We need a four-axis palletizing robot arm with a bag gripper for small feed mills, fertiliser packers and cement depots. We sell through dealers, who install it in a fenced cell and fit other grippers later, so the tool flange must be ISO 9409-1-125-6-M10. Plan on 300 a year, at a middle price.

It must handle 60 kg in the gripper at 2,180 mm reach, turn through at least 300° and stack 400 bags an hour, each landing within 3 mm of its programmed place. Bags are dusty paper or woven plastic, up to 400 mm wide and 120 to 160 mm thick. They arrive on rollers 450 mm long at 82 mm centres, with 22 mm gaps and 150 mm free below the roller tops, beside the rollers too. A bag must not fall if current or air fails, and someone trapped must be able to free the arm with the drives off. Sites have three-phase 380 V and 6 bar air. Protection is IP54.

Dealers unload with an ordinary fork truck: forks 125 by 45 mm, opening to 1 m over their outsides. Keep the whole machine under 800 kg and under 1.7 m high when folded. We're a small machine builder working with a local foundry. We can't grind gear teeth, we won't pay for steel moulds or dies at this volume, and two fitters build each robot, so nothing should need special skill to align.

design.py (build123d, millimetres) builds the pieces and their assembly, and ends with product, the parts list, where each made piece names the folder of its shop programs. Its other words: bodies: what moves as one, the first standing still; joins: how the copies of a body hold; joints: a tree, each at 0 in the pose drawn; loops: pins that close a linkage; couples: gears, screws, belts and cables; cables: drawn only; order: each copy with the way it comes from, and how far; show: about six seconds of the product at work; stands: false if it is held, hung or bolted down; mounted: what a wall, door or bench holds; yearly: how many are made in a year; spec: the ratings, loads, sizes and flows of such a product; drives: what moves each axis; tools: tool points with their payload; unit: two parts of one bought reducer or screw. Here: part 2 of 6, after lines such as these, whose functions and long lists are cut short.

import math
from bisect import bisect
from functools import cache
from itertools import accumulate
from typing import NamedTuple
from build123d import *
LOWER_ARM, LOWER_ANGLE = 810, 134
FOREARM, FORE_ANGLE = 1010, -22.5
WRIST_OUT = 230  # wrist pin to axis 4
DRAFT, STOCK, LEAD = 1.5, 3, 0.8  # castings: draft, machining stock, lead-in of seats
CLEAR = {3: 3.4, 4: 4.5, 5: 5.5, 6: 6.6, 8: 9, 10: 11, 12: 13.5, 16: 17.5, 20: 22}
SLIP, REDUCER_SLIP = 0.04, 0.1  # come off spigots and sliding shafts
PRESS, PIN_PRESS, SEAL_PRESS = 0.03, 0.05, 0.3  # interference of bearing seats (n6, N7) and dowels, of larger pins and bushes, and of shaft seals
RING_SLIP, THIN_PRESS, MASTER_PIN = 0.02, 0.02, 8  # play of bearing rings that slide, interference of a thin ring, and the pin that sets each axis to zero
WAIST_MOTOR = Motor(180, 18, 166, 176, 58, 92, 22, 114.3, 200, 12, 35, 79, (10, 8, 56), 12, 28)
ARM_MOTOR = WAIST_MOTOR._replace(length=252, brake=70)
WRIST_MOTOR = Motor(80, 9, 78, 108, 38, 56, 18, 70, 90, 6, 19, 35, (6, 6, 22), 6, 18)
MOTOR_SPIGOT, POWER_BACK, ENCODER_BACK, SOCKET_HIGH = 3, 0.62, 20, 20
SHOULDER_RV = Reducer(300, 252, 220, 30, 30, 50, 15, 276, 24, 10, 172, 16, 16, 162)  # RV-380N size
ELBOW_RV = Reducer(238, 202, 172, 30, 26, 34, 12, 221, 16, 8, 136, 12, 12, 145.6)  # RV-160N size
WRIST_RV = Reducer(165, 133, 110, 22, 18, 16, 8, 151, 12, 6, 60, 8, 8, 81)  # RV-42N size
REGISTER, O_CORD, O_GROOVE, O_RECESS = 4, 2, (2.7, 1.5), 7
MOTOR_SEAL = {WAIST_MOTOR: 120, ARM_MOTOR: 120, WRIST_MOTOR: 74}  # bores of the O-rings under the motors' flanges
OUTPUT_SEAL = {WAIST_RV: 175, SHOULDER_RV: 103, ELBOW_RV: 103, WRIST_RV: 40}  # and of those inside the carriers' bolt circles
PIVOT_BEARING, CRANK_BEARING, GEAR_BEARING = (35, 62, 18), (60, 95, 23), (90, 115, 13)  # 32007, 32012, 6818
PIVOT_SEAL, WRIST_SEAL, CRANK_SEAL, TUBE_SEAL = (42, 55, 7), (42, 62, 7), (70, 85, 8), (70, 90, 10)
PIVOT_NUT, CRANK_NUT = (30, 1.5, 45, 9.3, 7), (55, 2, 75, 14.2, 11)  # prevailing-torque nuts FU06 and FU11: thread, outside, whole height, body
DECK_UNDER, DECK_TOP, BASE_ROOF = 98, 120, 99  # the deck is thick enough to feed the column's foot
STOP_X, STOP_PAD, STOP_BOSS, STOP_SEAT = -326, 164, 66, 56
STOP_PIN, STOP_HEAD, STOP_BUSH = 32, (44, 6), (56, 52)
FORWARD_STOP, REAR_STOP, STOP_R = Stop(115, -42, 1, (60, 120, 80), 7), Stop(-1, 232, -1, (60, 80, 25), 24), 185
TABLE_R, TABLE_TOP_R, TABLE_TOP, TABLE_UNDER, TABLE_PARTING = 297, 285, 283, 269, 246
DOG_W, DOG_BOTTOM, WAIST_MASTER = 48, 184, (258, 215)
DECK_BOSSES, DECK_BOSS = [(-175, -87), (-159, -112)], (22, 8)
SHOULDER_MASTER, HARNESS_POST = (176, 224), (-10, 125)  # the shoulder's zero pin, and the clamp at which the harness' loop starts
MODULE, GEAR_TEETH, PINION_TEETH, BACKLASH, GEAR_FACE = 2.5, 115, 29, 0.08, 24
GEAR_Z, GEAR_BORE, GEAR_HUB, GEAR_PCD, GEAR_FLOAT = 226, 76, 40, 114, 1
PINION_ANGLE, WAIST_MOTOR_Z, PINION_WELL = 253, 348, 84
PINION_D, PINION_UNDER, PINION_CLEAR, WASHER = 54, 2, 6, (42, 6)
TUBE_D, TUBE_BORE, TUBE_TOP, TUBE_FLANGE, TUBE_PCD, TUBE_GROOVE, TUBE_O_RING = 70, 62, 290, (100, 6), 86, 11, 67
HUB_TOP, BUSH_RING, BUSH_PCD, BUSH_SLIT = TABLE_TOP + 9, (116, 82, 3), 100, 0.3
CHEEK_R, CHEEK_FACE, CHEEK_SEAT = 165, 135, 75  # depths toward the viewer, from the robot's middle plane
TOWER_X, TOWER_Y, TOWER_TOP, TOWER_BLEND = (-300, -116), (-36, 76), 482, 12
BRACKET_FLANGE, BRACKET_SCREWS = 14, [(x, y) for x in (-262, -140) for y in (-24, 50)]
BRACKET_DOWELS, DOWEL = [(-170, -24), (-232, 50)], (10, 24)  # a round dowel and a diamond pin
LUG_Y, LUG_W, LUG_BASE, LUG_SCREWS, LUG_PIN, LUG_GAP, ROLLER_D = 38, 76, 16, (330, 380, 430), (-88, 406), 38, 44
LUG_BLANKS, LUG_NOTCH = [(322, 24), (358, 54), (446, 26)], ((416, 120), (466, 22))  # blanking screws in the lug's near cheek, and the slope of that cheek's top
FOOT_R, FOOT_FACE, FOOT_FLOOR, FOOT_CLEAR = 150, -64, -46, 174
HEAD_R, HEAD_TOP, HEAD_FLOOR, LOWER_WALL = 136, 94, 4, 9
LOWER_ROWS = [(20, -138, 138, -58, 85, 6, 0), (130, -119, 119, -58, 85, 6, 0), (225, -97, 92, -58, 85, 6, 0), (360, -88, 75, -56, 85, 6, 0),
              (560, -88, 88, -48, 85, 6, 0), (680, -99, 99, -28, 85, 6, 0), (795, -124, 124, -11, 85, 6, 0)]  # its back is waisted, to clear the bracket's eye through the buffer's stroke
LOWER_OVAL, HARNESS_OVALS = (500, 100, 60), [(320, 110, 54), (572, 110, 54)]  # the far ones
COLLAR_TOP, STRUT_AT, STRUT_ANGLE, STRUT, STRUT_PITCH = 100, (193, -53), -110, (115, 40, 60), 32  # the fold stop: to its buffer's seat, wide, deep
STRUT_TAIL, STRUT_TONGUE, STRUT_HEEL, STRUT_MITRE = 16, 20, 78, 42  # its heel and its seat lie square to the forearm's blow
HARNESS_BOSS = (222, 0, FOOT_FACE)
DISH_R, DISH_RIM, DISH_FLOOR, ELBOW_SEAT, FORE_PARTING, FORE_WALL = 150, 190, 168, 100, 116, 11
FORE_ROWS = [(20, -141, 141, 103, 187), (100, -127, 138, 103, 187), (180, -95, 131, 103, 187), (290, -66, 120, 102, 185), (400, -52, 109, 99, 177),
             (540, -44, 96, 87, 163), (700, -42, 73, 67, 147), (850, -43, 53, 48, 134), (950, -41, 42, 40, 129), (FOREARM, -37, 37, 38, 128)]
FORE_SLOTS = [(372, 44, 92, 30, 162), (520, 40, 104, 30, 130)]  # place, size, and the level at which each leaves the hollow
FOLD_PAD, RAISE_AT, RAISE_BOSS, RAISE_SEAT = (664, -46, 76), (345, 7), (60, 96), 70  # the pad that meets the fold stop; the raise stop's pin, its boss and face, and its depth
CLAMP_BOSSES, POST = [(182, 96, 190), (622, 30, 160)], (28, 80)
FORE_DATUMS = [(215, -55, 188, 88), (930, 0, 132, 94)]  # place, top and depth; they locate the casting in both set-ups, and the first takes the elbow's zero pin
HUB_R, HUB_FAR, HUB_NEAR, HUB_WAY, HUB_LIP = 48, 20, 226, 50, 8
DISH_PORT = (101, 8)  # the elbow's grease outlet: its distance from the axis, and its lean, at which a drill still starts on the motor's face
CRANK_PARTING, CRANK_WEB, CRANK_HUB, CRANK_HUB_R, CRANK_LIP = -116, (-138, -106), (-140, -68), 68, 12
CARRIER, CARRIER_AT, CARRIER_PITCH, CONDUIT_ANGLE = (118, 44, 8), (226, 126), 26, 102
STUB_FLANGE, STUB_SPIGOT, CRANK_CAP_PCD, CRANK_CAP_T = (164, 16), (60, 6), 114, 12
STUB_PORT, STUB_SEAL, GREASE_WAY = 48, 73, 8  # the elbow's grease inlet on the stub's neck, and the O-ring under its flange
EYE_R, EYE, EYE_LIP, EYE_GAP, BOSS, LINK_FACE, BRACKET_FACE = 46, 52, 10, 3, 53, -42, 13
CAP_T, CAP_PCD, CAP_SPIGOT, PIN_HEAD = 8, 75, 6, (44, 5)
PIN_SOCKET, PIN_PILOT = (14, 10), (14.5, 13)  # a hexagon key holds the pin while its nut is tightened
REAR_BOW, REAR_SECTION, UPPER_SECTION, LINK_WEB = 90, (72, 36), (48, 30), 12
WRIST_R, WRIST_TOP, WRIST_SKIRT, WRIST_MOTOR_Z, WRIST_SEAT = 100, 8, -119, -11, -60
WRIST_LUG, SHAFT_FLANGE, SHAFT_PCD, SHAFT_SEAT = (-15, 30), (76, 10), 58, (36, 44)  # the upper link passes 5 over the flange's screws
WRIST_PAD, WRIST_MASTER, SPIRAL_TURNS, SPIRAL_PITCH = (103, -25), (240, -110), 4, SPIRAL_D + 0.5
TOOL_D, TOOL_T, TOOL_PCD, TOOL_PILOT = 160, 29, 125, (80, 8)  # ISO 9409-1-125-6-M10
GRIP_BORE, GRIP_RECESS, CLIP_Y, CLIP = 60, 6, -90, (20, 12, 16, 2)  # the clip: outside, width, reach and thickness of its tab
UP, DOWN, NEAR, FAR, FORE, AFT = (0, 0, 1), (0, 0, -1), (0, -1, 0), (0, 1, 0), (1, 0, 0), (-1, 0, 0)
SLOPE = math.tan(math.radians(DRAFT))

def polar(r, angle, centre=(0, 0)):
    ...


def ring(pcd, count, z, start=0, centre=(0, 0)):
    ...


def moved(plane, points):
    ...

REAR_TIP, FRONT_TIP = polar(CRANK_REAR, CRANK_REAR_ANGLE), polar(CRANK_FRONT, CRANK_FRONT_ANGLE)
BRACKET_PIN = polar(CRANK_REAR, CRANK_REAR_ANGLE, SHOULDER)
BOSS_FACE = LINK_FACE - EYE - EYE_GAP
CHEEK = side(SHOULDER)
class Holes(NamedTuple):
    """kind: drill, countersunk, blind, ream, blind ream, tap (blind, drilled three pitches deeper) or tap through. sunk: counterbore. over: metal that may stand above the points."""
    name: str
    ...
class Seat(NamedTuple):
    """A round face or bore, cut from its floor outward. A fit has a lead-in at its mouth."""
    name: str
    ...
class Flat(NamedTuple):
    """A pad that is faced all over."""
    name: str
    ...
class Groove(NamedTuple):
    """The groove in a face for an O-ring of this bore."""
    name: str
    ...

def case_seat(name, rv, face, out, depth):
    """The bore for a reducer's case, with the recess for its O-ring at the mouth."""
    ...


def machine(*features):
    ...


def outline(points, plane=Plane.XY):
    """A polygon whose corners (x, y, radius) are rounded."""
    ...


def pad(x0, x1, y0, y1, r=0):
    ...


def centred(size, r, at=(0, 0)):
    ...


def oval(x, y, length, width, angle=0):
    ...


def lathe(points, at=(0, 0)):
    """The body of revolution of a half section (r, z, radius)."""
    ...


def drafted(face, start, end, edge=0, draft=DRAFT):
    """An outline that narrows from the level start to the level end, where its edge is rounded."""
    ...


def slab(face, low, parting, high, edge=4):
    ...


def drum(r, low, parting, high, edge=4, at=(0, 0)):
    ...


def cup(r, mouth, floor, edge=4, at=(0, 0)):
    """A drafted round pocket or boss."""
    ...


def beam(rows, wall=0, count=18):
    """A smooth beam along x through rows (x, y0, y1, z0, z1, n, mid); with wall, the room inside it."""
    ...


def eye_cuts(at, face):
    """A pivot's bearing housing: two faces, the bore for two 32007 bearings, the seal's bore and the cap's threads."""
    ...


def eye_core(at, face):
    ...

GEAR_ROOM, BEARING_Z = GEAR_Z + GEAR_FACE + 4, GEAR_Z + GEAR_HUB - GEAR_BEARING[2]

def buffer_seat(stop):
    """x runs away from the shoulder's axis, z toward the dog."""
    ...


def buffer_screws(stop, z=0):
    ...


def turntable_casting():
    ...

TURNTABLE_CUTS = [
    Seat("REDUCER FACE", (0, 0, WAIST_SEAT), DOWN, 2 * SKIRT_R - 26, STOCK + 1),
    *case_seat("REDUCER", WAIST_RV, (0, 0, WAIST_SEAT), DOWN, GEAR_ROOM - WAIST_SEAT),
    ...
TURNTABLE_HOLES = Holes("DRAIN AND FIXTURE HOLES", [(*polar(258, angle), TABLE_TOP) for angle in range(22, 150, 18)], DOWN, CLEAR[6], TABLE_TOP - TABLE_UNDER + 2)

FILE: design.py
TURNTABLE_JIG = [Holes("WAIST GREASE PORTS", [(*polar(112, a), TABLE_TOP) for a in (125, 206)], DOWN, 8, TABLE_TOP - TABLE_UNDER + 1, "tap through"),
                 Holes("BUSH THREADS", ring(BUSH_PCD, 4, HUB_TOP), DOWN, 5, 11, "tap"),
                 Holes("BOSS THREADS", [(*at, TABLE_TOP + DECK_BOSS[1]) for at in DECK_BOSSES], DOWN, 8, 13, "tap"),
                 Holes("WAIST ZERO PIN", [(*polar(*WAIST_MASTER), TABLE_TOP)], DOWN, MASTER_PIN, TABLE_TOP - TABLE_UNDER, "ream"),
                 Holes("SHOULDER ZERO PIN", moved(CHEEK, [(*polar(*SHOULDER_MASTER), CHEEK_FACE - 7)]), FAR, MASTER_PIN, CHEEK_FACE - CHEEK_SEAT - 12, "ream"),
                 Holes("POST THREAD", [(*HARNESS_POST, TABLE_TOP + DECK_BOSS[1])], DOWN, 8, 14, "tap"),
                 *[Holes("BUFFER THREADS", moved(buffer_seat(stop), buffer_screws(stop)), tuple(-buffer_seat(stop).z_dir), 8, 17, "tap") for stop in (FORWARD_STOP, REAR_STOP)]]


def make_turntable():
    with BuildPart() as p:
        add(turntable_casting())
        machine(*TURNTABLE_CUTS, *TURNTABLE_JIG, TURNTABLE_HOLES)
    return p.part


# ---------------------------------------------------------------- link bracket: origin on its pivot
BRACKET_PARTING, BRACKET_SOLE = BRACKET_FACE - EYE / 2, TOWER_TOP - BRACKET_PIN[1]


@cache
def link_bracket_casting():
    sole, mid, top = BRACKET_SOLE, BRACKET_PARTING, BRACKET_PARTING + 20
    with BuildPart() as p:
        add(drum(EYE_R, BRACKET_FACE - EYE - STOCK, mid, BRACKET_FACE + STOCK, 3))
        add(slab(outline([(-152, sole + 6, 4), (8, sole + 6, 4), (16, -60, 150), (30, -6, 6), (-30, 26, 6), (-116, -48, 190)]), mid - 20, mid, top, 3))
        add(slab(pad(TOWER_X[0] + 8 - BRACKET_PIN[0], TOWER_X[1] - BRACKET_PIN[0], sole - STOCK, sole + BRACKET_FLANGE + 1, 4), -62, mid, -TOWER_Y[0], 3))
        for face, floor in ((top, mid + 6), (mid - 20, mid - 6)):
            add(drafted(outline([(-130, sole + 22, 5), (-98, sole + 22, 5), (-76, -66, 120), (-42, -26, 4), (-52, -12, 4), (-103, -56, 150)]), face, floor, 2, 6), mode=Mode.SUBTRACT)
            add(drafted(outline([(-26, sole + 22, 4), (-6, sole + 22, 4), (0, -54, 4), (-20, -52, 4)]), face, floor, 2, 6), mode=Mode.SUBTRACT)
            add(drafted(outline([(-82, sole + 22, 6), (-42, sole + 22, 6), (-34, -30, 5), (-62, -70, 80)]), face, mid, 0, 4), mode=Mode.SUBTRACT)
    return p.part


BRACKET_CUTS = [
    *eye_cuts((0, 0), BRACKET_FACE),
    Flat("SOLE", (sum(TOWER_X) / 2 + 4 - BRACKET_PIN[0], BRACKET_SOLE, -13), NEAR, FORE, 184, 104),
    Holes("FOOT SCREWS", [(x - BRACKET_PIN[0], BRACKET_SOLE, -y) for x, y in BRACKET_SCREWS], FAR, CLEAR[12], BRACKET_FLANGE + 2),
    Holes("DOWELS", [(x - BRACKET_PIN[0], BRACKET_SOLE, -y) for x, y in BRACKET_DOWELS], FAR, DOWEL[0], BRACKET_FLANGE + 2, "ream"),
]
BRACKET_SPOTS = Holes("SPOT FACES", [(x - BRACKET_PIN[0], BRACKET_SOLE + BRACKET_FLANGE + 2, -y) for x, y in BRACKET_SCREWS], NEAR, 19, 3)


def make_link_bracket():
    with BuildPart() as p:
        add(link_bracket_casting())
        add(eye_core((0, 0), BRACKET_FACE), mode=Mode.SUBTRACT)
        machine(*BRACKET_CUTS, BRACKET_SPOTS)
    return p.part


# ---------------------------------------------------------------- rear lug: x up the tower, z away from it
LUG_FRAME = Plane((TOWER_X[0], LUG_Y, 0), UP, AFT)


@cache
def rear_lug_casting():
    flank = outline([(300, -STOCK), (482, -STOCK), (480, 64, 4), (462, 66, 4), (LUG_PIN[1] + 2, 36 - LUG_PIN[0], 24), (348, 62, 30), (302, 22, 6)], Plane.XZ)
    with BuildPart() as p:
        extrude(flank, LUG_W, both=True)
        extrude(outline([(-LUG_W / 2, -STOCK), (LUG_W / 2, -STOCK), (LUG_W / 2 - 180 * SLOPE / 1.5, 180), (180 * SLOPE / 1.5 - LUG_W / 2, 180)], Plane.YZ), 600, mode=Mode.INTERSECT)
        add(drafted(pad(200, 540, -LUG_GAP / 2 - 3, LUG_GAP / 2 + 3, 6), 130, LUG_BASE + 1, 4), mode=Mode.SUBTRACT)
        (x0, z0), (x1, z1) = LUG_NOTCH
        add(Solid.extrude(outline([(x0, z0), (x1, z1, 8), (500, z1), (500, z0)], Plane.XZ.offset(LUG_W)), (0, 2 * LUG_W, 0)) & drafted(pad(400, 520, -LUG_W, LUG_GAP / 2 + 3), 130, LUG_BASE + 1), mode=Mode.SUBTRACT)
    return p.part


LUG_CUTS = [Flat("SOLE", (395, 0, 0), DOWN, FORE, 196, LUG_W + 4),
            Holes("SCREWS", [(z, 0, LUG_BASE + 1) for z in LUG_SCREWS], DOWN, CLEAR[12], LUG_BASE + 1, sunk=(20, 1), over=1)]
LUG_SPOTS = Holes("SPOT FACES", [(x, -LUG_W / 2, z) for x, z in LUG_BLANKS], FAR, 15, STOCK)  # seats for the blanking screws' heads
LUG_JIG = [Holes("LIFTING PIN", [(LUG_PIN[1], -LUG_W / 2, -LUG_PIN[0])], FAR, 20 - PIN_PRESS, LUG_W, "ream"),
           Holes("STRUT HOLES", [(z, -LUG_W / 2, 35) for z in (364, 380, 396)], FAR, 8.5, LUG_W / 2),
           Holes("SIDE THREADS", [(x, LUG_SPOTS.depth - LUG_W / 2, z) for x, z in LUG_BLANKS], FAR, 8, (LUG_W - LUG_GAP) / 2, "tap through")]


def make_rear_lug():
    with BuildPart() as p:
        add(rear_lug_casting())
        machine(*LUG_CUTS, LUG_SPOTS, *LUG_JIG)
    return p.part


# ---------------------------------------------------------------- lower arm: origin on the shoulder
SHOULDER_OUT, ELBOW_OUT = CHEEK_SEAT - SHOULDER_RV.out, ELBOW_SEAT - ELBOW_RV.out
TOP_END = (LOWER_ARM, 0)


def shoulder_dog(stop):
    """Lies flat on its buffer when it meets it."""
    tip, half = STOP_R + stop.size[0] / 2 + 2, stop.size[1] / 2
    shape = outline([(x, stop.way * y, r) for x, y, r in ((FOOT_R - 12, 0, 4), (tip, 0, 4), (tip - 3, 20, 8), (FOOT_R - 28, 72, 4))])
    return slab(shape.rotate(Axis.Z, stop.bearing + stop.met - LOWER_ANGLE), -stop.y - half, 0, half - stop.y, 2)


def across_strut(along, z):
    """A plane through the fold stop, square to the forearm's blow."""
    return Plane((along, 0, z), (*polar(1, STRUT_MITRE + 90), 0), (*polar(1, STRUT_MITRE), 0))


@cache
def lower_arm_skin():
    collar = outline([(112, -154, 6), (206, -116, 8), (246, -30, 20), (226, 26, 20), (112, 40, 6)])
    with BuildPart() as recess:
        add(drafted(outline([(410, -64, 8), (410, 64, 8), (276, 64, 22), (256, -10, 40), (236, -64, 10)]), 88, 78, 3, 25))
        split(bisect_by=Plane((400, 0, 85), FAR, (-0.045, 0, 1)), keep=Keep.TOP)
    with BuildPart() as p:
        add(beam(LOWER_ROWS))
        add(recess.part, mode=Mode.SUBTRACT)
        add([drum(FOOT_R, FOOT_FACE - STOCK, 0, 24, 6), drum(HEAD_R, -15, 0, HEAD_TOP, 5, TOP_END)])
        add([drafted(collar, 0, COLLAR_TOP + STOCK), cup(19, -50, HARNESS_BOSS[2] - STOCK, 0, HARNESS_BOSS[:2])])
        add(cup(FOOT_CLEAR + 2, 110, 23, 6), mode=Mode.SUBTRACT)  # clears the cheek
        add([*shoulder_dog(FORWARD_STOP), *shoulder_dog(REAR_STOP)])
        add(cup(SHOULDER_RV.flange_d / 2 + 5, 60, 23, 3), mode=Mode.SUBTRACT)  # clears the reducer's case
        add([cup(SHOULDER_RV.body_d / 2 + 6, 26, SHOULDER_OUT + REGISTER + STOCK, 2), cup(114, FOOT_FACE - STOCK - 1, FOOT_FLOOR - STOCK, 2)], mode=Mode.SUBTRACT)
        add([cup(ELBOW_RV.flange_d / 2 + 6, HEAD_TOP + 1, ELBOW_OUT + REGISTER + STOCK, 2, TOP_END), cup(116, -30, HEAD_FLOOR - STOCK, 3, TOP_END)], mode=Mode.SUBTRACT)
        add(drafted(oval(196, -6, 52, 14, -84), COLLAR_TOP + STOCK, COLLAR_TOP - 9, 2, 6), mode=Mode.SUBTRACT)  # recess of the zero mark
    return p.part


def lower_arm_windows(out=30):
    x, length, width = LOWER_OVAL
    return [drafted(oval(x, 0, length, width), 50, 85 + out)] + [drafted(oval(x, 0, length, width), -15, -58 - out) for x, length, width in HARNESS_OVALS]


@cache
def lower_arm_room():
    with BuildPart() as p:
        add(beam(LOWER_ROWS, LOWER_WALL))
        add([Solid.make_cylinder(FOOT_R - 6, 300, Plane((0, 0, -150))), cup(FOOT_CLEAR + LOWER_WALL + 3, 120, 13, 12)], mode=Mode.SUBTRACT)
        add([Solid.make_cylinder(HEAD_R + 1, 300, Plane((*TOP_END, -150))), Solid.make_box(60, 400, 300, Plane((0, -200, -150)))], mode=Mode.SUBTRACT)
        add([Solid.make_box(120, 400, 300, Plane((LOWER_ARM - 100, -200, -150))), drafted(pad(160, 360, -76, 76, 16), 84, 71, 0, 40)], mode=Mode.SUBTRACT)
    return max(p.solids(), key=lambda s: s.volume)


STRUT_SCREWS, STRUT_PLACE = [STRUT_AT, polar(STRUT_PITCH, STRUT_ANGLE, STRUT_AT)], Location((*STRUT_AT, COLLAR_TOP), STRUT_ANGLE)
HEEL = Plane(STRUT_PLACE * across_strut(STRUT_HEEL, (STRUT_TONGUE - STRUT[2]) / 2).location)
LOWER_ARM_CUTS = [
    Seat("FOOT FLOOR", (0, 0, SHOULDER_OUT + REGISTER), UP, SHOULDER_RV.body_d + 4, STOCK + 2),
    Seat("SHOULDER REGISTER", (0, 0, SHOULDER_OUT), UP, SHOULDER_RV.carrier_d, REGISTER, True),
    Groove("SHOULDER SEAL", (0, 0, SHOULDER_OUT), UP, OUTPUT_SEAL[SHOULDER_RV]),
    Seat("HEAD FLOOR", (*TOP_END, ELBOW_OUT + REGISTER), UP, ELBOW_RV.flange_d + 2, STOCK + 2),
    Seat("ELBOW REGISTER", (*TOP_END, ELBOW_OUT), UP, ELBOW_RV.carrier_d, REGISTER, True),
    Groove("ELBOW SEAL", (*TOP_END, ELBOW_OUT), UP, OUTPUT_SEAL[ELBOW_RV]),
    Flat("COLLAR", (180, -57, COLLAR_TOP), UP, FORE, 140, 198),
    Flat("HEEL FACE", tuple(HEEL.origin), tuple(HEEL.z_dir), tuple(HEEL.x_dir), 150, STRUT[2] - STRUT_TONGUE + 4, STOCK + 2),
    Holes("STRUT THREADS", [(*p, COLLAR_TOP) for p in STRUT_SCREWS], DOWN, 12, 18, "tap"),
    Holes("GREASE INLET", [(0, 0, FOOT_FLOOR)], UP, 8, SHOULDER_OUT - FOOT_FLOOR, "tap through"),  # the shoulder's, under the foot cover
    Holes("GREASE WAY", [(*TOP_END, ELBOW_OUT)], DOWN, GREASE_WAY, ELBOW_OUT - HEAD_FLOOR - STUB_SPIGOT[1]),  # from the stub shaft to the elbow's reducer
    Seat("COVER FACE", (0, 0, FOOT_FACE), DOWN, 2 * FOOT_R + 2, STOCK + 1),
    Seat("FOOT SCREW FACE", (0, 0, FOOT_FLOOR), DOWN, 214, STOCK + 1),
    Holes("FOOT SCREWS", ring(SHOULDER_RV.out_pcd, SHOULDER_RV.out_n, FOOT_FLOOR), UP, CLEAR[SHOULDER_RV.out_m], SHOULDER_OUT - FOOT_FLOOR),
    Holes("COVER THREADS", ring(252, 6, FOOT_FACE, 30), UP, 5, 10, "tap"),
    Seat("CLAMP BOSS", HARNESS_BOSS, DOWN, 40, STOCK + 1),
    Holes("CLAMP THREAD", [HARNESS_BOSS], UP, 8, 16, "tap through"),
    Seat("STUB FACE", (*TOP_END, HEAD_FLOOR), DOWN, 184, STOCK + 1),
    Seat("STUB REGISTER", (*TOP_END, HEAD_FLOOR + STUB_SPIGOT[1] + 1), DOWN, STUB_SPIGOT[0], STUB_SPIGOT[1] + 1, True),
    Groove("STUB SEAL", (*TOP_END, HEAD_FLOOR), DOWN, STUB_SEAL),
    Holes("HEAD SCREWS", ring(ELBOW_RV.out_pcd, ELBOW_RV.out_n, HEAD_FLOOR, 0, TOP_END), UP, CLEAR[ELBOW_RV.out_m], ELBOW_OUT - HEAD_FLOOR),
    Holes("SHOULDER ZERO PIN", [(*polar(SHOULDER_MASTER[0], SHOULDER_MASTER[1] - LOWER_ANGLE), REAR_STOP.size[1] / 2 - REAR_STOP.y)], DOWN, MASTER_PIN, 20, "blind ream"),
    Holes("ELBOW ZERO PIN", [tuple((Location(TOP_END, FORE_ANGLE - LOWER_ANGLE) * Pos(*FORE_DATUMS[0][:2], LOWER_ROWS[0][4])).position)], DOWN, MASTER_PIN, LOWER_WALL + 3, "ream"),
]
LOWER_ARM_HOLES = Holes("DRAIN AND FIXTURE HOLES", [(LOWER_OVAL[0] + x, y, -30) for x, y in ((-34, 0), (-8, -14), (-8, 14))], DOWN, CLEAR[6], 28)


def make_lower_arm():
    with BuildPart() as p:
        add(lower_arm_skin())
        add(lower_arm_room(), mode=Mode.SUBTRACT)
        add(lower_arm_windows(), mode=Mode.SUBTRACT)
        machine(*LOWER_ARM_CUTS, LOWER_ARM_HOLES)
    return p.part


# ---------------------------------------------------------------- forearm: origin on the elbow
FORE_END, FORE_BEAM = (FOREARM, 0), [(*row, 5, FORE_PARTING) for row in FORE_ROWS]
HUB_BEARINGS = (HUB_FAR + HUB_LIP, HUB_NEAR - 16 - PIVOT_BEARING[2])  # their far faces
DISH_BORE = ELBOW_SEAT + ELBOW_RV.rear + 4


def dish(grow=0):
    """The teardrop round the elbow motor; its floor rises toward the tip."""
    r, floor = DISH_R - 19 + grow, DISH_FLOOR + STOCK - grow
    with BuildPart() as p:
        add(drafted(outline([(-r, -r, r), (28, -r, r), (350 + 2 * grow, -22, 8 + grow), (60, r, r), (-r, r, r)]), DISH_RIM + 2, floor, 0, 8))
        split(bisect_by=Plane((126, 0, floor), FAR, (-0.11, 0, 1)), keep=Keep.TOP)
    return p.part


def elbow_groove():  # lightens the ring round the reducer
    with BuildSketch() as s:
        SlotArc(CenterArc((0, 0), DISH_R - 19, 76, 208), 17)
    return drafted(s.face() if s.face().normal_at().Z > 0 else -s.face(), ELBOW_SEAT - STOCK - 1, DISH_FLOOR - 8, 4)


@cache
def forearm_skin():
    with BuildPart() as p:
        add(beam(FORE_BEAM))
        add([drum(DISH_R, ELBOW_SEAT - STOCK, FORE_PARTING, DISH_RIM, 8), drum(HUB_R, HUB_FAR - STOCK, FORE_PARTING, HUB_NEAR + STOCK, 3, FORE_END)])
        add([cup(19, FORE_PARTING + 10, top + STOCK, 0, (x, y)) for x, y, top in CLAMP_BOSSES])
        add(cup(RAISE_BOSS[0] / 2, FORE_PARTING, RAISE_BOSS[1] - STOCK, 0, RAISE_AT))
        add(slab(centred((FOLD_PAD[2], 26), 6, (FOLD_PAD[0], FOLD_PAD[1] + 13)), COLLAR_TOP + STRUT_TONGUE - STRUT[2] - 4, FORE_PARTING, COLLAR_TOP + STRUT_TONGUE + 6, 3))
        add(dish(), mode=Mode.SUBTRACT)
        add([cup(ELBOW_RV.body_d / 2 - STOCK, ELBOW_SEAT - STOCK - 1, DISH_BORE - STOCK, 2), cup(ARM_MOTOR.spigot / 2 - STOCK, DISH_RIM, ELBOW_SEAT, 0), elbow_groove()], mode=Mode.SUBTRACT)
    return p.part


def forearm_windows(out=30):
    return [drafted(oval(x, y, length, width, -3), level, DISH_RIM - 10 + out) for x, y, length, width, level in FORE_SLOTS] + [drafted(oval(780, 10, 90, 34, -3), FORE_PARTING - 20, 50 - out)]


def hub_core(out=STOCK + 1):
    return Solid.make_cylinder(HUB_WAY / 2, HUB_NEAR - HUB_FAR + 2 * out, Plane((*FORE_END, HUB_FAR - out)))


@cache
def forearm_room():
    with BuildPart() as p:
        add(beam(FORE_BEAM, FORE_WALL))
        add([Solid.make_cylinder(DISH_R - 22, 300), Solid.make_cylinder(HUB_R + 12, 300, Plane((*FORE_END, 0))), Solid.make_box(70, 400, 300, Plane((0, -200, 0)))], mode=Mode.SUBTRACT)
        add(dish(FORE_WALL), mode=Mode.SUBTRACT)
        add([cup(17, 200, top - 27, 5, (x, y)) for x, y, top in CLAMP_BOSSES], mode=Mode.SUBTRACT)
        add(Solid.make_cylinder(RAISE_BOSS[0] / 2, 300, Plane((*RAISE_AT, 0))), mode=Mode.SUBTRACT)
    return max(p.solids(), key=lambda s: s.volume)


FOREARM_CUTS = [
    Seat("REDUCER FACE", (0, 0, ELBOW_SEAT), DOWN, 2 * DISH_R + 2, STOCK + 1),
    *case_seat("REDUCER", ELBOW_RV, (0, 0, ELBOW_SEAT), DOWN, DISH_BORE - ELBOW_SEAT),
    Holes("CASE THREADS", ring(ELBOW_RV.case_pcd, ELBOW_RV.case_n, ELBOW_SEAT, 11.25), UP, ELBOW_RV.case_m, 27, "tap"),
    Seat("STOP FACE", (*RAISE_AT, RAISE_BOSS[1]), DOWN, RAISE_BOSS[0] + 2, STOCK + 1),
    Seat("STOP BORE", (*RAISE_AT, RAISE_BOSS[1] + RAISE_SEAT), DOWN, STOP_PIN, RAISE_SEAT, True),
    Seat("HUB FAR FACE", (*FORE_END, HUB_FAR), DOWN, 2 * HUB_R + 2, STOCK + 1),
    Seat("FAR BEARING BORE", (*FORE_END, HUB_BEARINGS[0] + PIVOT_BEARING[2]), DOWN, PIVOT_BEARING[1] - PRESS, HUB_LIP + PIVOT_BEARING[2], True),
    Seat("MOTOR FACE", (0, 0, DISH_FLOOR), UP, 246, STOCK + 1),
    Seat("MOTOR SPIGOT", (0, 0, DISH_BORE - STOCK - 1), UP, ARM_MOTOR.spigot, DISH_FLOOR - DISH_BORE + STOCK + 1, True),
    Groove("MOTOR SEAL", (0, 0, DISH_FLOOR), UP, MOTOR_SEAL[ARM_MOTOR]),
    Holes("MOTOR THREADS", ring(ARM_MOTOR.pcd, 4, DISH_FLOOR, 45), DOWN, ARM_MOTOR.screw, 25, "tap"),
    Holes("GREASE OUTLET", [(-DISH_PORT[0], 0, DISH_FLOOR)], tuple(Vector(DOWN).rotate(Axis.Y, -DISH_PORT[1])), 8, DISH_FLOOR - DISH_BORE + 6, "tap through", over=2),
    *[Seat("CLAMP BOSS", (x, y, top), UP, 40, STOCK + 1) for x, y, top in CLAMP_BOSSES],
    *[Holes("CLAMP THREAD", [(x, y, top)], DOWN, 8, 17, "tap") for x, y, top in CLAMP_BOSSES],
    Seat("HUB NEAR FACE", (*FORE_END, HUB_NEAR), UP, 2 * HUB_R + 2, STOCK + 1),
    Seat("NEAR BEARING BORE", (*FORE_END, HUB_BEARINGS[1]), UP, PIVOT_BEARING[1] - PRESS, HUB_NEAR - HUB_BEARINGS[1], True),
    Holes("CAP THREADS", ring(CAP_PCD, 4, HUB_NEAR, 45, FORE_END), DOWN, 5, 11, "tap"),
]


FOREARM_HOLES = Holes("DRAIN AND FIXTURE HOLES", [(x + way * 28, y, FORE_PARTING + 10) for x, y, *_ in FORE_SLOTS for way in (-1, 1)], DOWN, CLEAR[6], 44)
FOREARM_DATUMS = [Holes("DATUM HOLE", [(x, y, top)], DOWN, MASTER_PIN, deep, "ream") for x, y, top, deep in FORE_DATUMS]


def make_forearm():
    with BuildPart() as p:
        add(forearm_skin())
        add(forearm_room(), mode=Mode.SUBTRACT)
        add([*forearm_windows(), hub_core()], mode=Mode.SUBTRACT)
        machine(*FOREARM_CUTS, FOREARM_HOLES, *FOREARM_DATUMS)
    return p.part


# ---------------------------------------------------------------- bell crank: origin on the elbow
CRANK_SEAL_Z = CRANK_HUB[1] - CRANK_LIP + CRANK_SEAL[2] + 1  # the seal lies behind a lip
CARRIER_SCREWS = [CARRIER_AT, polar(CARRIER_PITCH, CONDUIT_ANGLE, CARRIER_AT)]


@cache
def bell_crank_casting():
    low, high = CRANK_WEB
    web = outline([(REAR_TIP[0] - 8, REAR_TIP[1] - 34, 8), (-120, 16, 300), (-42, -72, 60), (70, -66, 80), (214, 98, 200), (FRONT_TIP[0] + 8, FRONT_TIP[1] - 34, 8),
                   (FRONT_TIP[0] - 6, FRONT_TIP[1] + 38, 8), (200, 168, 200), (-10, 88, 420), (REAR_TIP[0] + 6, REAR_TIP[1] + 38, 8)])
    with BuildPart() as p:
        add(slab(web, low, CRANK_PARTING, high, 5))
        for pocket in ([(-292, 118, 8), (-88, 28, 8), (-52, 80, 8), (-284, 148, 8)], [(92, 2, 8), (186, 104, 8), (172, 138, 8), (48, 92, 8)]):
            add(drafted(outline(pocket), low, high - LINK_WEB, 3, 5), mode=Mode.SUBTRACT)
        add(drum(CRANK_HUB_R, CRANK_HUB[0] - STOCK, CRANK_PARTING, CRANK_HUB[1] + STOCK, 3))
        add([drum(EYE_R - 3, BOSS_FACE - BOSS - STOCK, CRANK_PARTING, BOSS_FACE + STOCK, 3, tip) for tip in (REAR_TIP, FRONT_TIP)])
        add(drafted(oval(*polar(CARRIER_PITCH / 2, CONDUIT_ANGLE, CARRIER_AT), CARRIER_PITCH + 26, 26, CONDUIT_ANGLE), low + 6, CRANK_HUB[0] - STOCK))
        for start, end in ((CRANK_HUB[1] + STOCK, CRANK_PARTING), (CRANK_HUB[0] - STOCK, CRANK_PARTING)):
            add(cup(CRANK_SEAL[1] / 2 - STOCK - 1.5 + abs(start - end) * SLOPE, start, end, 0), mode=Mode.SUBTRACT)
    return p.part


CRANK_CUTS = [
    Seat("HUB NEAR FACE", (0, 0, CRANK_HUB[1]), UP, 2 * CRANK_HUB_R + 2, STOCK + 1),
    *[Seat("BOSS NEAR FACE", (*tip, BOSS_FACE), UP, 2 * EYE_R, STOCK + 1) for tip in (REAR_TIP, FRONT_TIP)],
    Seat("HUB FAR FACE", (0, 0, CRANK_HUB[0]), DOWN, 2 * CRANK_HUB_R + 2, STOCK + 1),
    *[Seat("BOSS FAR FACE", (*tip, BOSS_FACE - BOSS), DOWN, 2 * EYE_R, STOCK + 1) for tip in (REAR_TIP, FRONT_TIP)],
    Seat("CARRIER PAD", (*polar(CARRIER_PITCH / 2, CONDUIT_ANGLE, CARRIER_AT), CRANK_HUB[0]), DOWN, 56, STOCK + 1),
    Seat("BEARING BORE", (0, 0, CRANK_HUB[1] - CRANK_LIP), DOWN, CRANK_BEARING[1] - PRESS, CRANK_HUB[1] - CRANK_LIP - CRANK_HUB[0], True),
    Seat("SEAL BORE", (0, 0, CRANK_SEAL_Z), DOWN, CRANK_SEAL[1], CRANK_SEAL[2] + 1, True),
    *[Seat("PIN BORE", (*tip, BOSS_FACE - BOSS - 1), UP, PIVOT_BEARING[0], BOSS + 1, True) for tip in (REAR_TIP, FRONT_TIP)],
    Holes("CAP THREADS", ring(CRANK_CAP_PCD, 6, CRANK_HUB[0]), UP, 6, 13, "tap"),
    Holes("CARRIER THREADS", [(*p, CRANK_HUB[0]) for p in CARRIER_SCREWS], UP, 8, 14, "tap"),
]
CRANK_HOLES = Holes("FIXTURE HOLES", [(x, y, CRANK_WEB[1]) for x, y in ((-194, 90), (-72, 72), (92, 26), (166, 118))], DOWN, CLEAR[6], LINK_WEB)


def make_bell_crank():
    with BuildPart() as p:
        add(bell_crank_casting())
        machine(*CRANK_CUTS, CRANK_HOLES)
    return p.part


# ---------------------------------------------------------------- levelling links: origin on the first pivot
LINK_PARTING = LINK_FACE - EYE / 2
BOW_R = (LOWER_ARM ** 2 / 4 + REAR_BOW ** 2) / (2 * REAR_BOW)


def bow(s):
    """The point of the rear link's centre line at s along its chord."""
    return s, math.sqrt(BOW_R ** 2 - (s - LOWER_ARM / 2) ** 2) - BOW_R + REAR_BOW


def bowed(start, end, width):
    with BuildSketch() as s:
        SlotArc(Edge.make_three_point_arc(bow(start), bow((start + end) / 2), bow(end)), width)
    return s.face() if s.face().normal_at().Z > 0 else -s.face()

@cache
def rear_link_casting():
    (width, thick), mid = REAR_SECTION, LINK_PARTING
    with BuildPart() as p:
        add(slab(bowed(0, LOWER_ARM, width), mid - thick / 2, mid, mid + thick / 2, 4))
        for start, end in ((4, 40), (LOWER_ARM - 40, LOWER_ARM - 4)):
            add(slab(bowed(start, end, width - 12), mid - thick / 2 - 4, mid, mid + thick / 2 + 4, 3))
        add(drum(24, mid - thick / 2 - 3, mid, mid + thick / 2 + 3, 2, bow(LOWER_ARM / 2)))
        for way in (1, -1):
            for start, end in ((112, LOWER_ARM / 2 - 66), (LOWER_ARM / 2 + 66, LOWER_ARM - 112)):
                add(drafted(bowed(start, end, width - 20), mid + way * thick / 2, mid + way * LINK_WEB / 2, 4, 12), mode=Mode.SUBTRACT)
        add([drum(EYE_R - 3, LINK_FACE - BOSS - STOCK, mid, LINK_FACE + STOCK, 3), drum(EYE_R, LINK_FACE - EYE - STOCK, mid, LINK_FACE + STOCK, 3, TOP_END)])
    return p.part


REAR_LINK_HOLES = Holes("FIXTURE HOLES", [(*bow(s), LINK_PARTING + LINK_WEB / 2) for s in (104, LOWER_ARM / 2 - 58, LOWER_ARM / 2 + 58, LOWER_ARM - 104)], DOWN, CLEAR[6], LINK_WEB)
REAR_LINK_CUTS = [*eye_cuts(TOP_END, LINK_FACE), Seat("BOSS FACE", (0, 0, LINK_FACE), UP, 2 * EYE_R, STOCK + 1),
                  Seat("PIN BORE", (0, 0, LINK_FACE - BOSS - 1), UP, PIVOT_BEARING[0], BOSS + 1, True), Seat("BOSS BACK", (0, 0, LINK_FACE - BOSS), DOWN, 2 * EYE_R, STOCK + 1)]


def make_rear_link():
    with BuildPart() as p:
        add(rear_link_casting())
        add(eye_core(TOP_END, LINK_FACE), mode=Mode.SUBTRACT)
        machine(*REAR_LINK_CUTS, REAR_LINK_HOLES)
    return p.part


@cache
def upper_link_casting():
    (width, thick), mid, pitch = UPPER_SECTION, LINK_PARTING, (FOREARM - 110) / 3
    with BuildPart() as p:
        add(slab(oval(FOREARM / 2, 0, FOREARM + width, width), mid - thick / 2, mid, mid + thick / 2, 4))
        for way in (1, -1):
            add([drafted(oval(FOREARM / 2 + k * pitch, 0, pitch - 46, width - 17), mid + way * thick / 2, mid + way * LINK_WEB / 2, 3, 12) for k in (-1, 0, 1)], mode=Mode.SUBTRACT)
        add([drum(EYE_R, LINK_FACE - EYE - STOCK, mid, LINK_FACE + STOCK, 3, at) for at in ((0, 0), FORE_END)])
    return p.part


UPPER_LINK_HOLES = Holes("FIXTURE HOLES", [(x, 0, LINK_PARTING + LINK_WEB / 2) for x in (95, FOREARM / 2, FOREARM - 95)], DOWN, CLEAR[6], LINK_WEB)
UPPER_LINK_CUTS = [*eye_cuts((0, 0), LINK_FACE), *eye_cuts(FORE_END, LINK_FACE)]


def make_upper_link():
    with BuildPart() as p:
        add(upper_link_casting())
        add([eye_core(at, LINK_FACE) for at in ((0, 0), FORE_END)], mode=Mode.SUBTRACT)
        machine(*UPPER_LINK_CUTS, UPPER_LINK_HOLES)
    return p.part


# ---------------------------------------------------------------- wrist housing: origin on the wrist pin, z up
AXIS_4, HORN = (WRIST_OUT, 0), (-BOSS_FACE, BOSS - BOSS_FACE)
WRIST_BORE = WRIST_SEAT + WRIST_RV.rear + 4


def upright(points, y0, y1):
    """A web with an outline in the arm's plane, whose faces lean in above and below the parting."""
    with BuildPart() as p:
        extrude(outline(points, Plane.XZ), 300, both=True)
        extrude(outline([(y0, 0), (y0 + 220 * SLOPE / 1.5, 220), (y1 - 220 * SLOPE / 1.5, 220), (y1, 0), (y1 - 220 * SLOPE / 1.5, -220), (y0 + 220 * SLOPE / 1.5, -220)], Plane.YZ), 500, both=True, mode=Mode.INTERSECT)
    return p.part


@cache
def wrist_housing_casting():
    x, z = FRONT_TIP
    with BuildPart() as p:
        add(drum(WRIST_R, WRIST_SKIRT, 0, WRIST_TOP, 4, AXIS_4))
        add(upright([(-42, 0), (-40, 46, 38), (70, 38, 100), (150, 4), (156, -62), (60, -42, 100), (-40, -44, 38)], WRIST_LUG[0] - STOCK, WRIST_LUG[1] + STOCK))
        add(upright([(x - 150, 0), (x - 38, z + 44, 38), (x + 42, z + 44, 38), (x + 46, 0), (x + 36, -16, 8), (x - 130, -16, 8)], HORN[0] - STOCK - 3, HORN[1] + STOCK + 3))
        shelf = outline([(x - 168, 40, 10), (x - 10, 10, 10), (x + 42, HORN[0] - 4, 10), (x + 42, HORN[1] - 4, 10), (x - 168, HORN[1] - 4, 10)])
        add([drafted(shelf, 0, WRIST_TOP - 1), drafted(shelf, 0, -24, 3, 15)])
        add(slab(pad(WRIST_OUT - 17, WRIST_OUT + 17, -WRIST_PAD[0] - STOCK, 10 - WRIST_R, 2), WRIST_PAD[1] - 32, 0, WRIST_PAD[1] + 32, 1.5))  # for the conduit's clamp
        add(lathe([(0, WRIST_SKIRT - 1), (WRIST_RV.flange_d / 2 + 6, WRIST_SKIRT - 1), (WRIST_RV.flange_d / 2 + 4.5, WRIST_SEAT - STOCK), (WRIST_RV.body_d / 2 - STOCK, WRIST_SEAT - STOCK),
                   (WRIST_RV.body_d / 2 - STOCK - 1, WRIST_BORE - STOCK), (WRIST_MOTOR.spigot / 2 - STOCK, WRIST_BORE - STOCK), (WRIST_MOTOR.spigot / 2 - STOCK - 1, 0),
                   (WRIST_MOTOR.spigot / 2 - STOCK, WRIST_TOP + 1), (0, WRIST_TOP + 1)], AXIS_4), mode=Mode.SUBTRACT)
    return p.part


WRIST_CUTS = [
    Seat("REDUCER FACE", (*AXIS_4, WRIST_SEAT), DOWN, WRIST_RV.flange_d + 6, STOCK + 1),
    *case_seat("REDUCER", WRIST_RV, (*AXIS_4, WRIST_SEAT), DOWN, WRIST_BORE - WRIST_SEAT),
    Holes("CASE THREADS", ring(WRIST_RV.case_pcd, WRIST_RV.case_n, WRIST_SEAT, 15, AXIS_4), UP, WRIST_RV.case_m, 20, "tap"),
    Seat("MOTOR WELL", (*AXIS_4, WRIST_MOTOR_Z), UP, 132, WRIST_TOP - WRIST_MOTOR_Z + 1),
    Seat("MOTOR SPIGOT", (*AXIS_4, WRIST_BORE - STOCK - 1), UP, WRIST_MOTOR.spigot, WRIST_MOTOR_Z - WRIST_BORE + STOCK + 1, True),
    Groove("MOTOR SEAL", (*AXIS_4, WRIST_MOTOR_Z), UP, MOTOR_SEAL[WRIST_MOTOR]),
    Holes("MOTOR THREADS", ring(WRIST_MOTOR.pcd, 4, WRIST_MOTOR_Z, 45, AXIS_4), DOWN, WRIST_MOTOR.screw, 14, "tap"),
    Holes("GREASE OUTLET", ring(108, 1, WRIST_MOTOR_Z, 0, AXIS_4), DOWN, 8, WRIST_MOTOR_Z - WRIST_BORE, "tap through"),
    Seat("LUG NEAR FACE", (0, WRIST_LUG[0], 0), NEAR, 2 * HUB_R + 4, STOCK + 1),
    Seat("HORN NEAR FACE", (FRONT_TIP[0], HORN[0], FRONT_TIP[1]), NEAR, 2 * EYE_R + 6, STOCK + 4),
    Flat("CLAMP PAD", (WRIST_OUT, -WRIST_PAD[0], WRIST_PAD[1]), NEAR, UP, 76, 44),
    Holes("CLAMP THREAD", [(WRIST_OUT, -WRIST_PAD[0], WRIST_PAD[1])], FAR, 8, 15, "tap"),
    Holes("ZERO PIN", [(*polar(WRIST_R, WRIST_MASTER[0], AXIS_4), WRIST_MASTER[1])], (*polar(-1, WRIST_MASTER[0]), 0), MASTER_PIN, 14, "ream"),
    Seat("LUG FAR FACE", (0, WRIST_LUG[1], 0), FAR, SHAFT_FLANGE[0] + 8, STOCK + 1),
    Holes("SHAFT THREADS", moved(Plane.XZ, ring(SHAFT_PCD, 6, -WRIST_LUG[1])), NEAR, 8, 23, "tap"),
    Seat("HORN FAR FACE", (FRONT_TIP[0], HORN[1], FRONT_TIP[1]), FAR, 64, STOCK + 4),
    Seat("SHAFT BORE", (0, WRIST_LUG[0] - 1, 0), FAR, SHAFT_SEAT[0], WRIST_LUG[1] - WRIST_LUG[0] + 1, True),
    Seat("PIN BORE", (FRONT_TIP[0], HORN[1] + 1, FRONT_TIP[1]), NEAR, PIVOT_BEARING[0], BOSS + 1, True),
]


WRIST_HOLES = [Holes("UPRIGHT FIXTURE HOLES", [(154, 80, WRIST_TOP), (322, 74, WRIST_TOP)], DOWN, CLEAR[6], 34),
               Holes("CROSS FIXTURE HOLES", [(92, WRIST_LUG[0] - STOCK, -14), (236, HORN[0] - STOCK - 3, 50), (320, HORN[0] - STOCK - 3, 50)], FAR, CLEAR[6], 66)]


def make_wrist_housing():
    with BuildPart() as p:
        add(wrist_housing_casting())
        machine(*WRIST_CUTS, *WRIST_HOLES)
    return p.part


# ---------------------------------------------------------------- turned pieces: half sections (r, z), z along the axis
def chamfered(points):
    """A half section whose corners (r, z, chamfer) are broken."""
    out = []
    for k, p in enumerate(points):
        here = Vector(p[0], p[1])
        near = [Vector(*points[j % len(points)][:2]) for j in (k - 1, k + 1)]
        out += [tuple(here + (q - here).normalized() * p[2])[:2] for q in near] if len(p) > 2 else [p]
    return out


def turned(points, *features):
    with BuildPart() as p:
        revolve(outline(points, Plane.XZ), Axis.Z)
        machine(*features)
    return p.part


SEAT_R, SLIDING_R, STUB_R, GEAR_R = (PIVOT_BEARING[0] + PRESS) / 2, (PIVOT_BEARING[0] - SLIP) / 2, (CRANK_BEARING[0] + PRESS) / 2, (GEAR_BEARING[0] + THIN_PRESS) / 2
PIN_SEAT, PIN_BOSS = 2 * PIVOT_BEARING[2], 2 * PIVOT_BEARING[2] + EYE_LIP + EYE_GAP + BOSS
PIN_THREAD = (-PIN_BOSS + 4, -PIN_BOSS - PIVOT_NUT[4] - 6)
LINK_PIN = chamfered([(0, PIN_HEAD[1] - PIN_PILOT[1]), (PIN_PILOT[0] / 2, PIN_HEAD[1] - PIN_PILOT[1]), (PIN_PILOT[0] / 2, PIN_HEAD[1]), (PIN_HEAD[0] / 2, PIN_HEAD[1], 1), (PIN_HEAD[0] / 2, 0), (SEAT_R, 0), (SEAT_R, -PIN_SEAT), (SLIDING_R, -PIN_SEAT - 1),
                      (SLIDING_R, PIN_THREAD[0] + 3, 1), (PIVOT_NUT[0] / 2, PIN_THREAD[0] + 3), (PIVOT_NUT[0] / 2, PIN_THREAD[1], 1.2), (0, PIN_THREAD[1])])


def sleeve_section(bore, outside, long):
    return chamfered([(bore / 2, 0, 0.5), (outside / 2, 0, 0.5), (outside / 2, long, 0.5), (bore / 2, long, 0.5)])


SPACER = sleeve_section(PIVOT_BEARING[0] + 0.1, PIVOT_SEAL[0], EYE_LIP + EYE_GAP)
WRIST_SLEEVE = sleeve_section(PIVOT_BEARING[0] + 0.1, PIVOT_SEAL[0], HUB_BEARINGS[1] - HUB_BEARINGS[0] - PIVOT_BEARING[2])  # faced to the measured stack: it sets the pair's preload, and carries the nut's force
CENTRING_RING = sleeve_section(TOOL_PILOT[0] - 16, TOOL_PILOT[0] - SLIP, GRIP_RECESS + TOOL_PILOT[1] - 0.1)
SHAFT_NUT = WRIST_LUG[1] + HUB_BEARINGS[1] + PIVOT_BEARING[2]
SHAFT_THREAD, SHAFT_R = (SHAFT_NUT - 1, SHAFT_NUT + PIVOT_NUT[4] + 6), (PIVOT_BEARING[0] - RING_SLIP) / 2  # the load stands still on the inner rings, so they slide on
WRIST_SHAFT = chamfered([(0, -SHAFT_FLANGE[1]), (SHAFT_FLANGE[0] / 2, -SHAFT_FLANGE[1], 1), (SHAFT_FLANGE[0] / 2, 0, 0.5),
                         ((SHAFT_SEAT[0] - RING_SLIP) / 2, 0), ((SHAFT_SEAT[0] - RING_SLIP) / 2, SHAFT_SEAT[1] - 1), (SHAFT_R, SHAFT_SEAT[1]), (SHAFT_R, SHAFT_THREAD[0] - 2.5, 1),
                         (PIVOT_NUT[0] / 2, SHAFT_THREAD[0] - 2.5), (PIVOT_NUT[0] / 2, SHAFT_THREAD[1], 1.2), (0, SHAFT_THREAD[1])])
SHAFT_HOLES = Holes("FLANGE SCREWS", ring(SHAFT_PCD, 6, -SHAFT_FLANGE[1]), UP, CLEAR[8], SHAFT_FLANGE[1])
STOP_TOP, RAISE_BUSH = STOP_BUSH[1] + STOP_HEAD[1], LINK_FACE  # the raise stop's bush lies in the plane of the upper link's eye


def stop_section(shank):
    """A stop pin; its bush stands on z = 0."""
    return chamfered([(0, -shank), ((STOP_PIN + PIN_PRESS) / 2, -shank, 1.5), ((STOP_PIN + PIN_PRESS) / 2, STOP_BUSH[1]), (STOP_HEAD[0] / 2, STOP_BUSH[1]), (STOP_HEAD[0] / 2, STOP_TOP, 3), (0, STOP_TOP)])


STOP_SECTION, RAISE_SECTION = stop_section(STOP_SEAT), stop_section(RAISE_BOSS[1] + RAISE_SEAT - RAISE_BUSH)
STOP_THREAD = Holes("EXTRACTION THREAD", [(0, 0, STOP_TOP)], DOWN, 10, 16, "tap")
STUB_SHOULDER = HEAD_FLOOR - CRANK_HUB[1] + CRANK_LIP
STUB_NUT = STUB_SHOULDER + 2 * CRANK_BEARING[2]
STUB_THREAD = (STUB_NUT - 1, STUB_NUT + CRANK_NUT[4] + 7)
STUB_SHAFT = chamfered([(0, -STUB_SPIGOT[1]), ((STUB_SPIGOT[0] - SLIP) / 2, -STUB_SPIGOT[1], 1), ((STUB_SPIGOT[0] - SLIP) / 2, 0), (STUB_FLANGE[0] / 2, 0, 1), (STUB_FLANGE[0] / 2, STUB_FLANGE[1], 1),
                        (CRANK_SEAL[0] / 2, STUB_FLANGE[1], 6), (CRANK_SEAL[0] / 2, STUB_SHOULDER, 1), (STUB_R, STUB_SHOULDER), (STUB_R, STUB_THREAD[0] - 3, 1),
                        (CRANK_NUT[0] / 2, STUB_THREAD[0] - 3), (CRANK_NUT[0] / 2, STUB_THREAD[1], 1.5), (0, STUB_THREAD[1])])
STUB_HOLES = Holes("CARRIER SCREWS", ring(ELBOW_RV.out_pcd, ELBOW_RV.out_n, STUB_FLANGE[1]), DOWN, CLEAR[ELBOW_RV.out_m], STUB_FLANGE[1])
STUB_GREASE = [Holes("GREASE WAY", [(0, 0, -STUB_SPIGOT[1])], UP, GREASE_WAY, STUB_SPIGOT[1] + STUB_PORT + 6, "blind"),
               Holes("CROSS WAY", [(CRANK_SEAL[0] / 2, 0, STUB_PORT)], AFT, 6, CRANK_SEAL[0] / 2, "blind"), Holes("GREASE INLET", [(CRANK_SEAL[0] / 2, 0, STUB_PORT)], AFT, 8, 13, "tap")]


def cap_section(r, bore, spigot, room, top):
    """A bearing cap: it stands on z = 0, and its spigot holds the outer rings."""
    s = (bore - PRESS - SLIP) / 2
    return chamfered([(0, top), (r, top, 1.5), (r, 0), (s, 0), (s, -spigot, 0.6), (room / 2, -spigot), (room / 2, top - 6), (0, top - 6)])


PIVOT_CAP = cap_section(EYE_R - 1, PIVOT_BEARING[1], CAP_SPIGOT, 54, CAP_T)
CRANK_CAP = cap_section(CRANK_HUB_R - 2, CRANK_BEARING[1], CRANK_HUB[1] - CRANK_LIP - 2 * CRANK_BEARING[2] - CRANK_HUB[0], 84, CRANK_CAP_T)
CAP_HOLES = Holes("CAP SCREWS", ring(CAP_PCD, 4, CAP_T, 45), DOWN, CLEAR[5], CAP_T, sunk=(9.5, 4))
CRANK_CAP_HOLES = Holes("CAP SCREWS", ring(CRANK_CAP_PCD, 6, CRANK_CAP_T), DOWN, CLEAR[6], CRANK_CAP_T, sunk=(11, 7))
CAP_NIPPLE, CRANK_NIPPLE = (Holes("GREASE PORT", [(0, 0, top)], DOWN, 6, 6, "tap through") for top in (CAP_T, CRANK_CAP_T))
TOOL_FLANGE = chamfered([(0, 0), (WRIST_RV.carrier_d / 2, 0), (WRIST_RV.carrier_d / 2, REGISTER, 0.6), (TOOL_D / 2, REGISTER, 1), (TOOL_D / 2, REGISTER - TOOL_T, 1),
                         (TOOL_PILOT[0] / 2, REGISTER - TOOL_T, 0.8), (TOOL_PILOT[0] / 2, REGISTER - TOOL_T + TOOL_PILOT[1]), (0, REGISTER - TOOL_T + TOOL_PILOT[1])])
TOOL_FACE = REGISTER - TOOL_T
TOOL_HOLES = [Holes("CARRIER SCREWS", ring(WRIST_RV.out_pcd, WRIST_RV.out_n, TOOL_FACE + TOOL_PILOT[1]), UP, CLEAR[WRIST_RV.out_m], -TOOL_FACE - TOOL_PILOT[1], sunk=(14, 8)),
              Holes("TOOL THREADS", ring(TOOL_PCD, 6, TOOL_FACE, 30), UP, 10, TOOL_T, "tap through"),
              Holes("TOOL DOWEL", ring(TOOL_PCD, 1, TOOL_FACE), UP, 10, TOOL_T, "ream"),
              Holes("ZERO PIN", [(*polar(TOOL_D / 2, WRIST_MASTER[0]), WRIST_MASTER[1] - WRIST_SEAT + WRIST_RV.out)], (*polar(-1, WRIST_MASTER[0]), 0), MASTER_PIN, 10, "blind ream")]
TOOL_GREASE = Holes("GREASE INLET", [(0, 0, TOOL_FACE + TOOL_PILOT[1])], UP, 8, -TOOL_FACE - TOOL_PILOT[1], "tap through")  # reached through the gripper's bore
TOOL_SEAL = Groove("CARRIER SEAL", (0, 0, 0), UP, OUTPUT_SEAL[WRIST_RV])
CABLE_TUBE = chamfered([(TUBE_BORE / 2, -TUBE_FLANGE[1], 4), (TUBE_FLANGE[0] / 2, -TUBE_FLANGE[1], 0.5), (TUBE_FLANGE[0] / 2, 0), ((TUBE_D - SLIP) / 2, 0),
                        ((TUBE_D - SLIP) / 2, TUBE_TOP - DECK_UNDER, 1.2), (TUBE_BORE / 2, TUBE_TOP - DECK_UNDER, 1.2)])
TUBE_HOLES = Holes("FLANGE SCREWS", ring(TUBE_PCD, 4, -TUBE_FLANGE[1], 45), UP, CLEAR[5], TUBE_FLANGE[1])
GEAR_SHOULDER, GEAR_PILOT = BEARING_Z - GEAR_Z, (90, 4)
CENTRE_GEAR = chamfered([(GEAR_PILOT[0] / 2, 0, 0.6), (MODULE * (GEAR_TEETH + 2) / 2, 0, 0.8), (MODULE * (GEAR_TEETH + 2) / 2, GEAR_FACE, 0.8), (49, GEAR_FACE, 0.8), (49, GEAR_SHOULDER),
                         (GEAR_R, GEAR_SHOULDER), (GEAR_R, GEAR_HUB, 0.8), (GEAR_BORE / 2, GEAR_HUB, 0.5), (GEAR_BORE / 2, GEAR_PILOT[1]), (GEAR_PILOT[0] / 2, GEAR_PILOT[1])])
GEAR_HOLES = [Holes("SUN SCREWS", ring(GEAR_PCD, 8, GEAR_FACE), DOWN, CLEAR[8], GEAR_FACE, sunk=(14, 9)), Holes("LIGHTENING HOLES", ring(200, 12, GEAR_FACE, 15), DOWN, 30, GEAR_FACE)]
PINION_Z = GEAR_Z - PINION_UNDER
PINION_STEP, PINION_TOP, PINION_FACE = WAIST_MOTOR_Z - WAIST_MOTOR.shaft - 1 - PINION_Z, WAIST_MOTOR_Z - MOTOR_SPIGOT - 3 - PINION_Z, GEAR_FACE + 2 * PINION_UNDER
PINION = chamfered([(WASHER[0] / 2 + 1, 0, 0.5), (MODULE * (PINION_TEETH + 2) / 2, 0, 0.8), (MODULE * (PINION_TEETH + 2) / 2, PINION_FACE, 0.8), (PINION_D / 2, PINION_FACE, 2), (PINION_D / 2, PINION_TOP, 1),
                    (WAIST_MOTOR.shaft_d / 2, PINION_TOP, 0.8), (WAIST_MOTOR.shaft_d / 2, PINION_STEP), (WASHER[0] / 2 + 1, PINION_STEP)])
PINION_WASHER = chamfered([(CLEAR[12] / 2, 0), (WASHER[0] / 2, 0, 0.5), (WASHER[0] / 2, WASHER[1], 0.5), (CLEAR[12] / 2, WASHER[1])])
ROLLER = chamfered([(10.1, 0, 0.5), (ROLLER_D / 2, 0, 2), (ROLLER_D / 2, LUG_GAP, 2), (10.1, LUG_GAP, 0.5)])
CLAMP_POST = chamfered([(CLEAR[8] / 2, 0), (POST[0] / 2, 0, 0.5), (POST[0] / 2, POST[1], 0.5), (CLEAR[8] / 2, POST[1])])
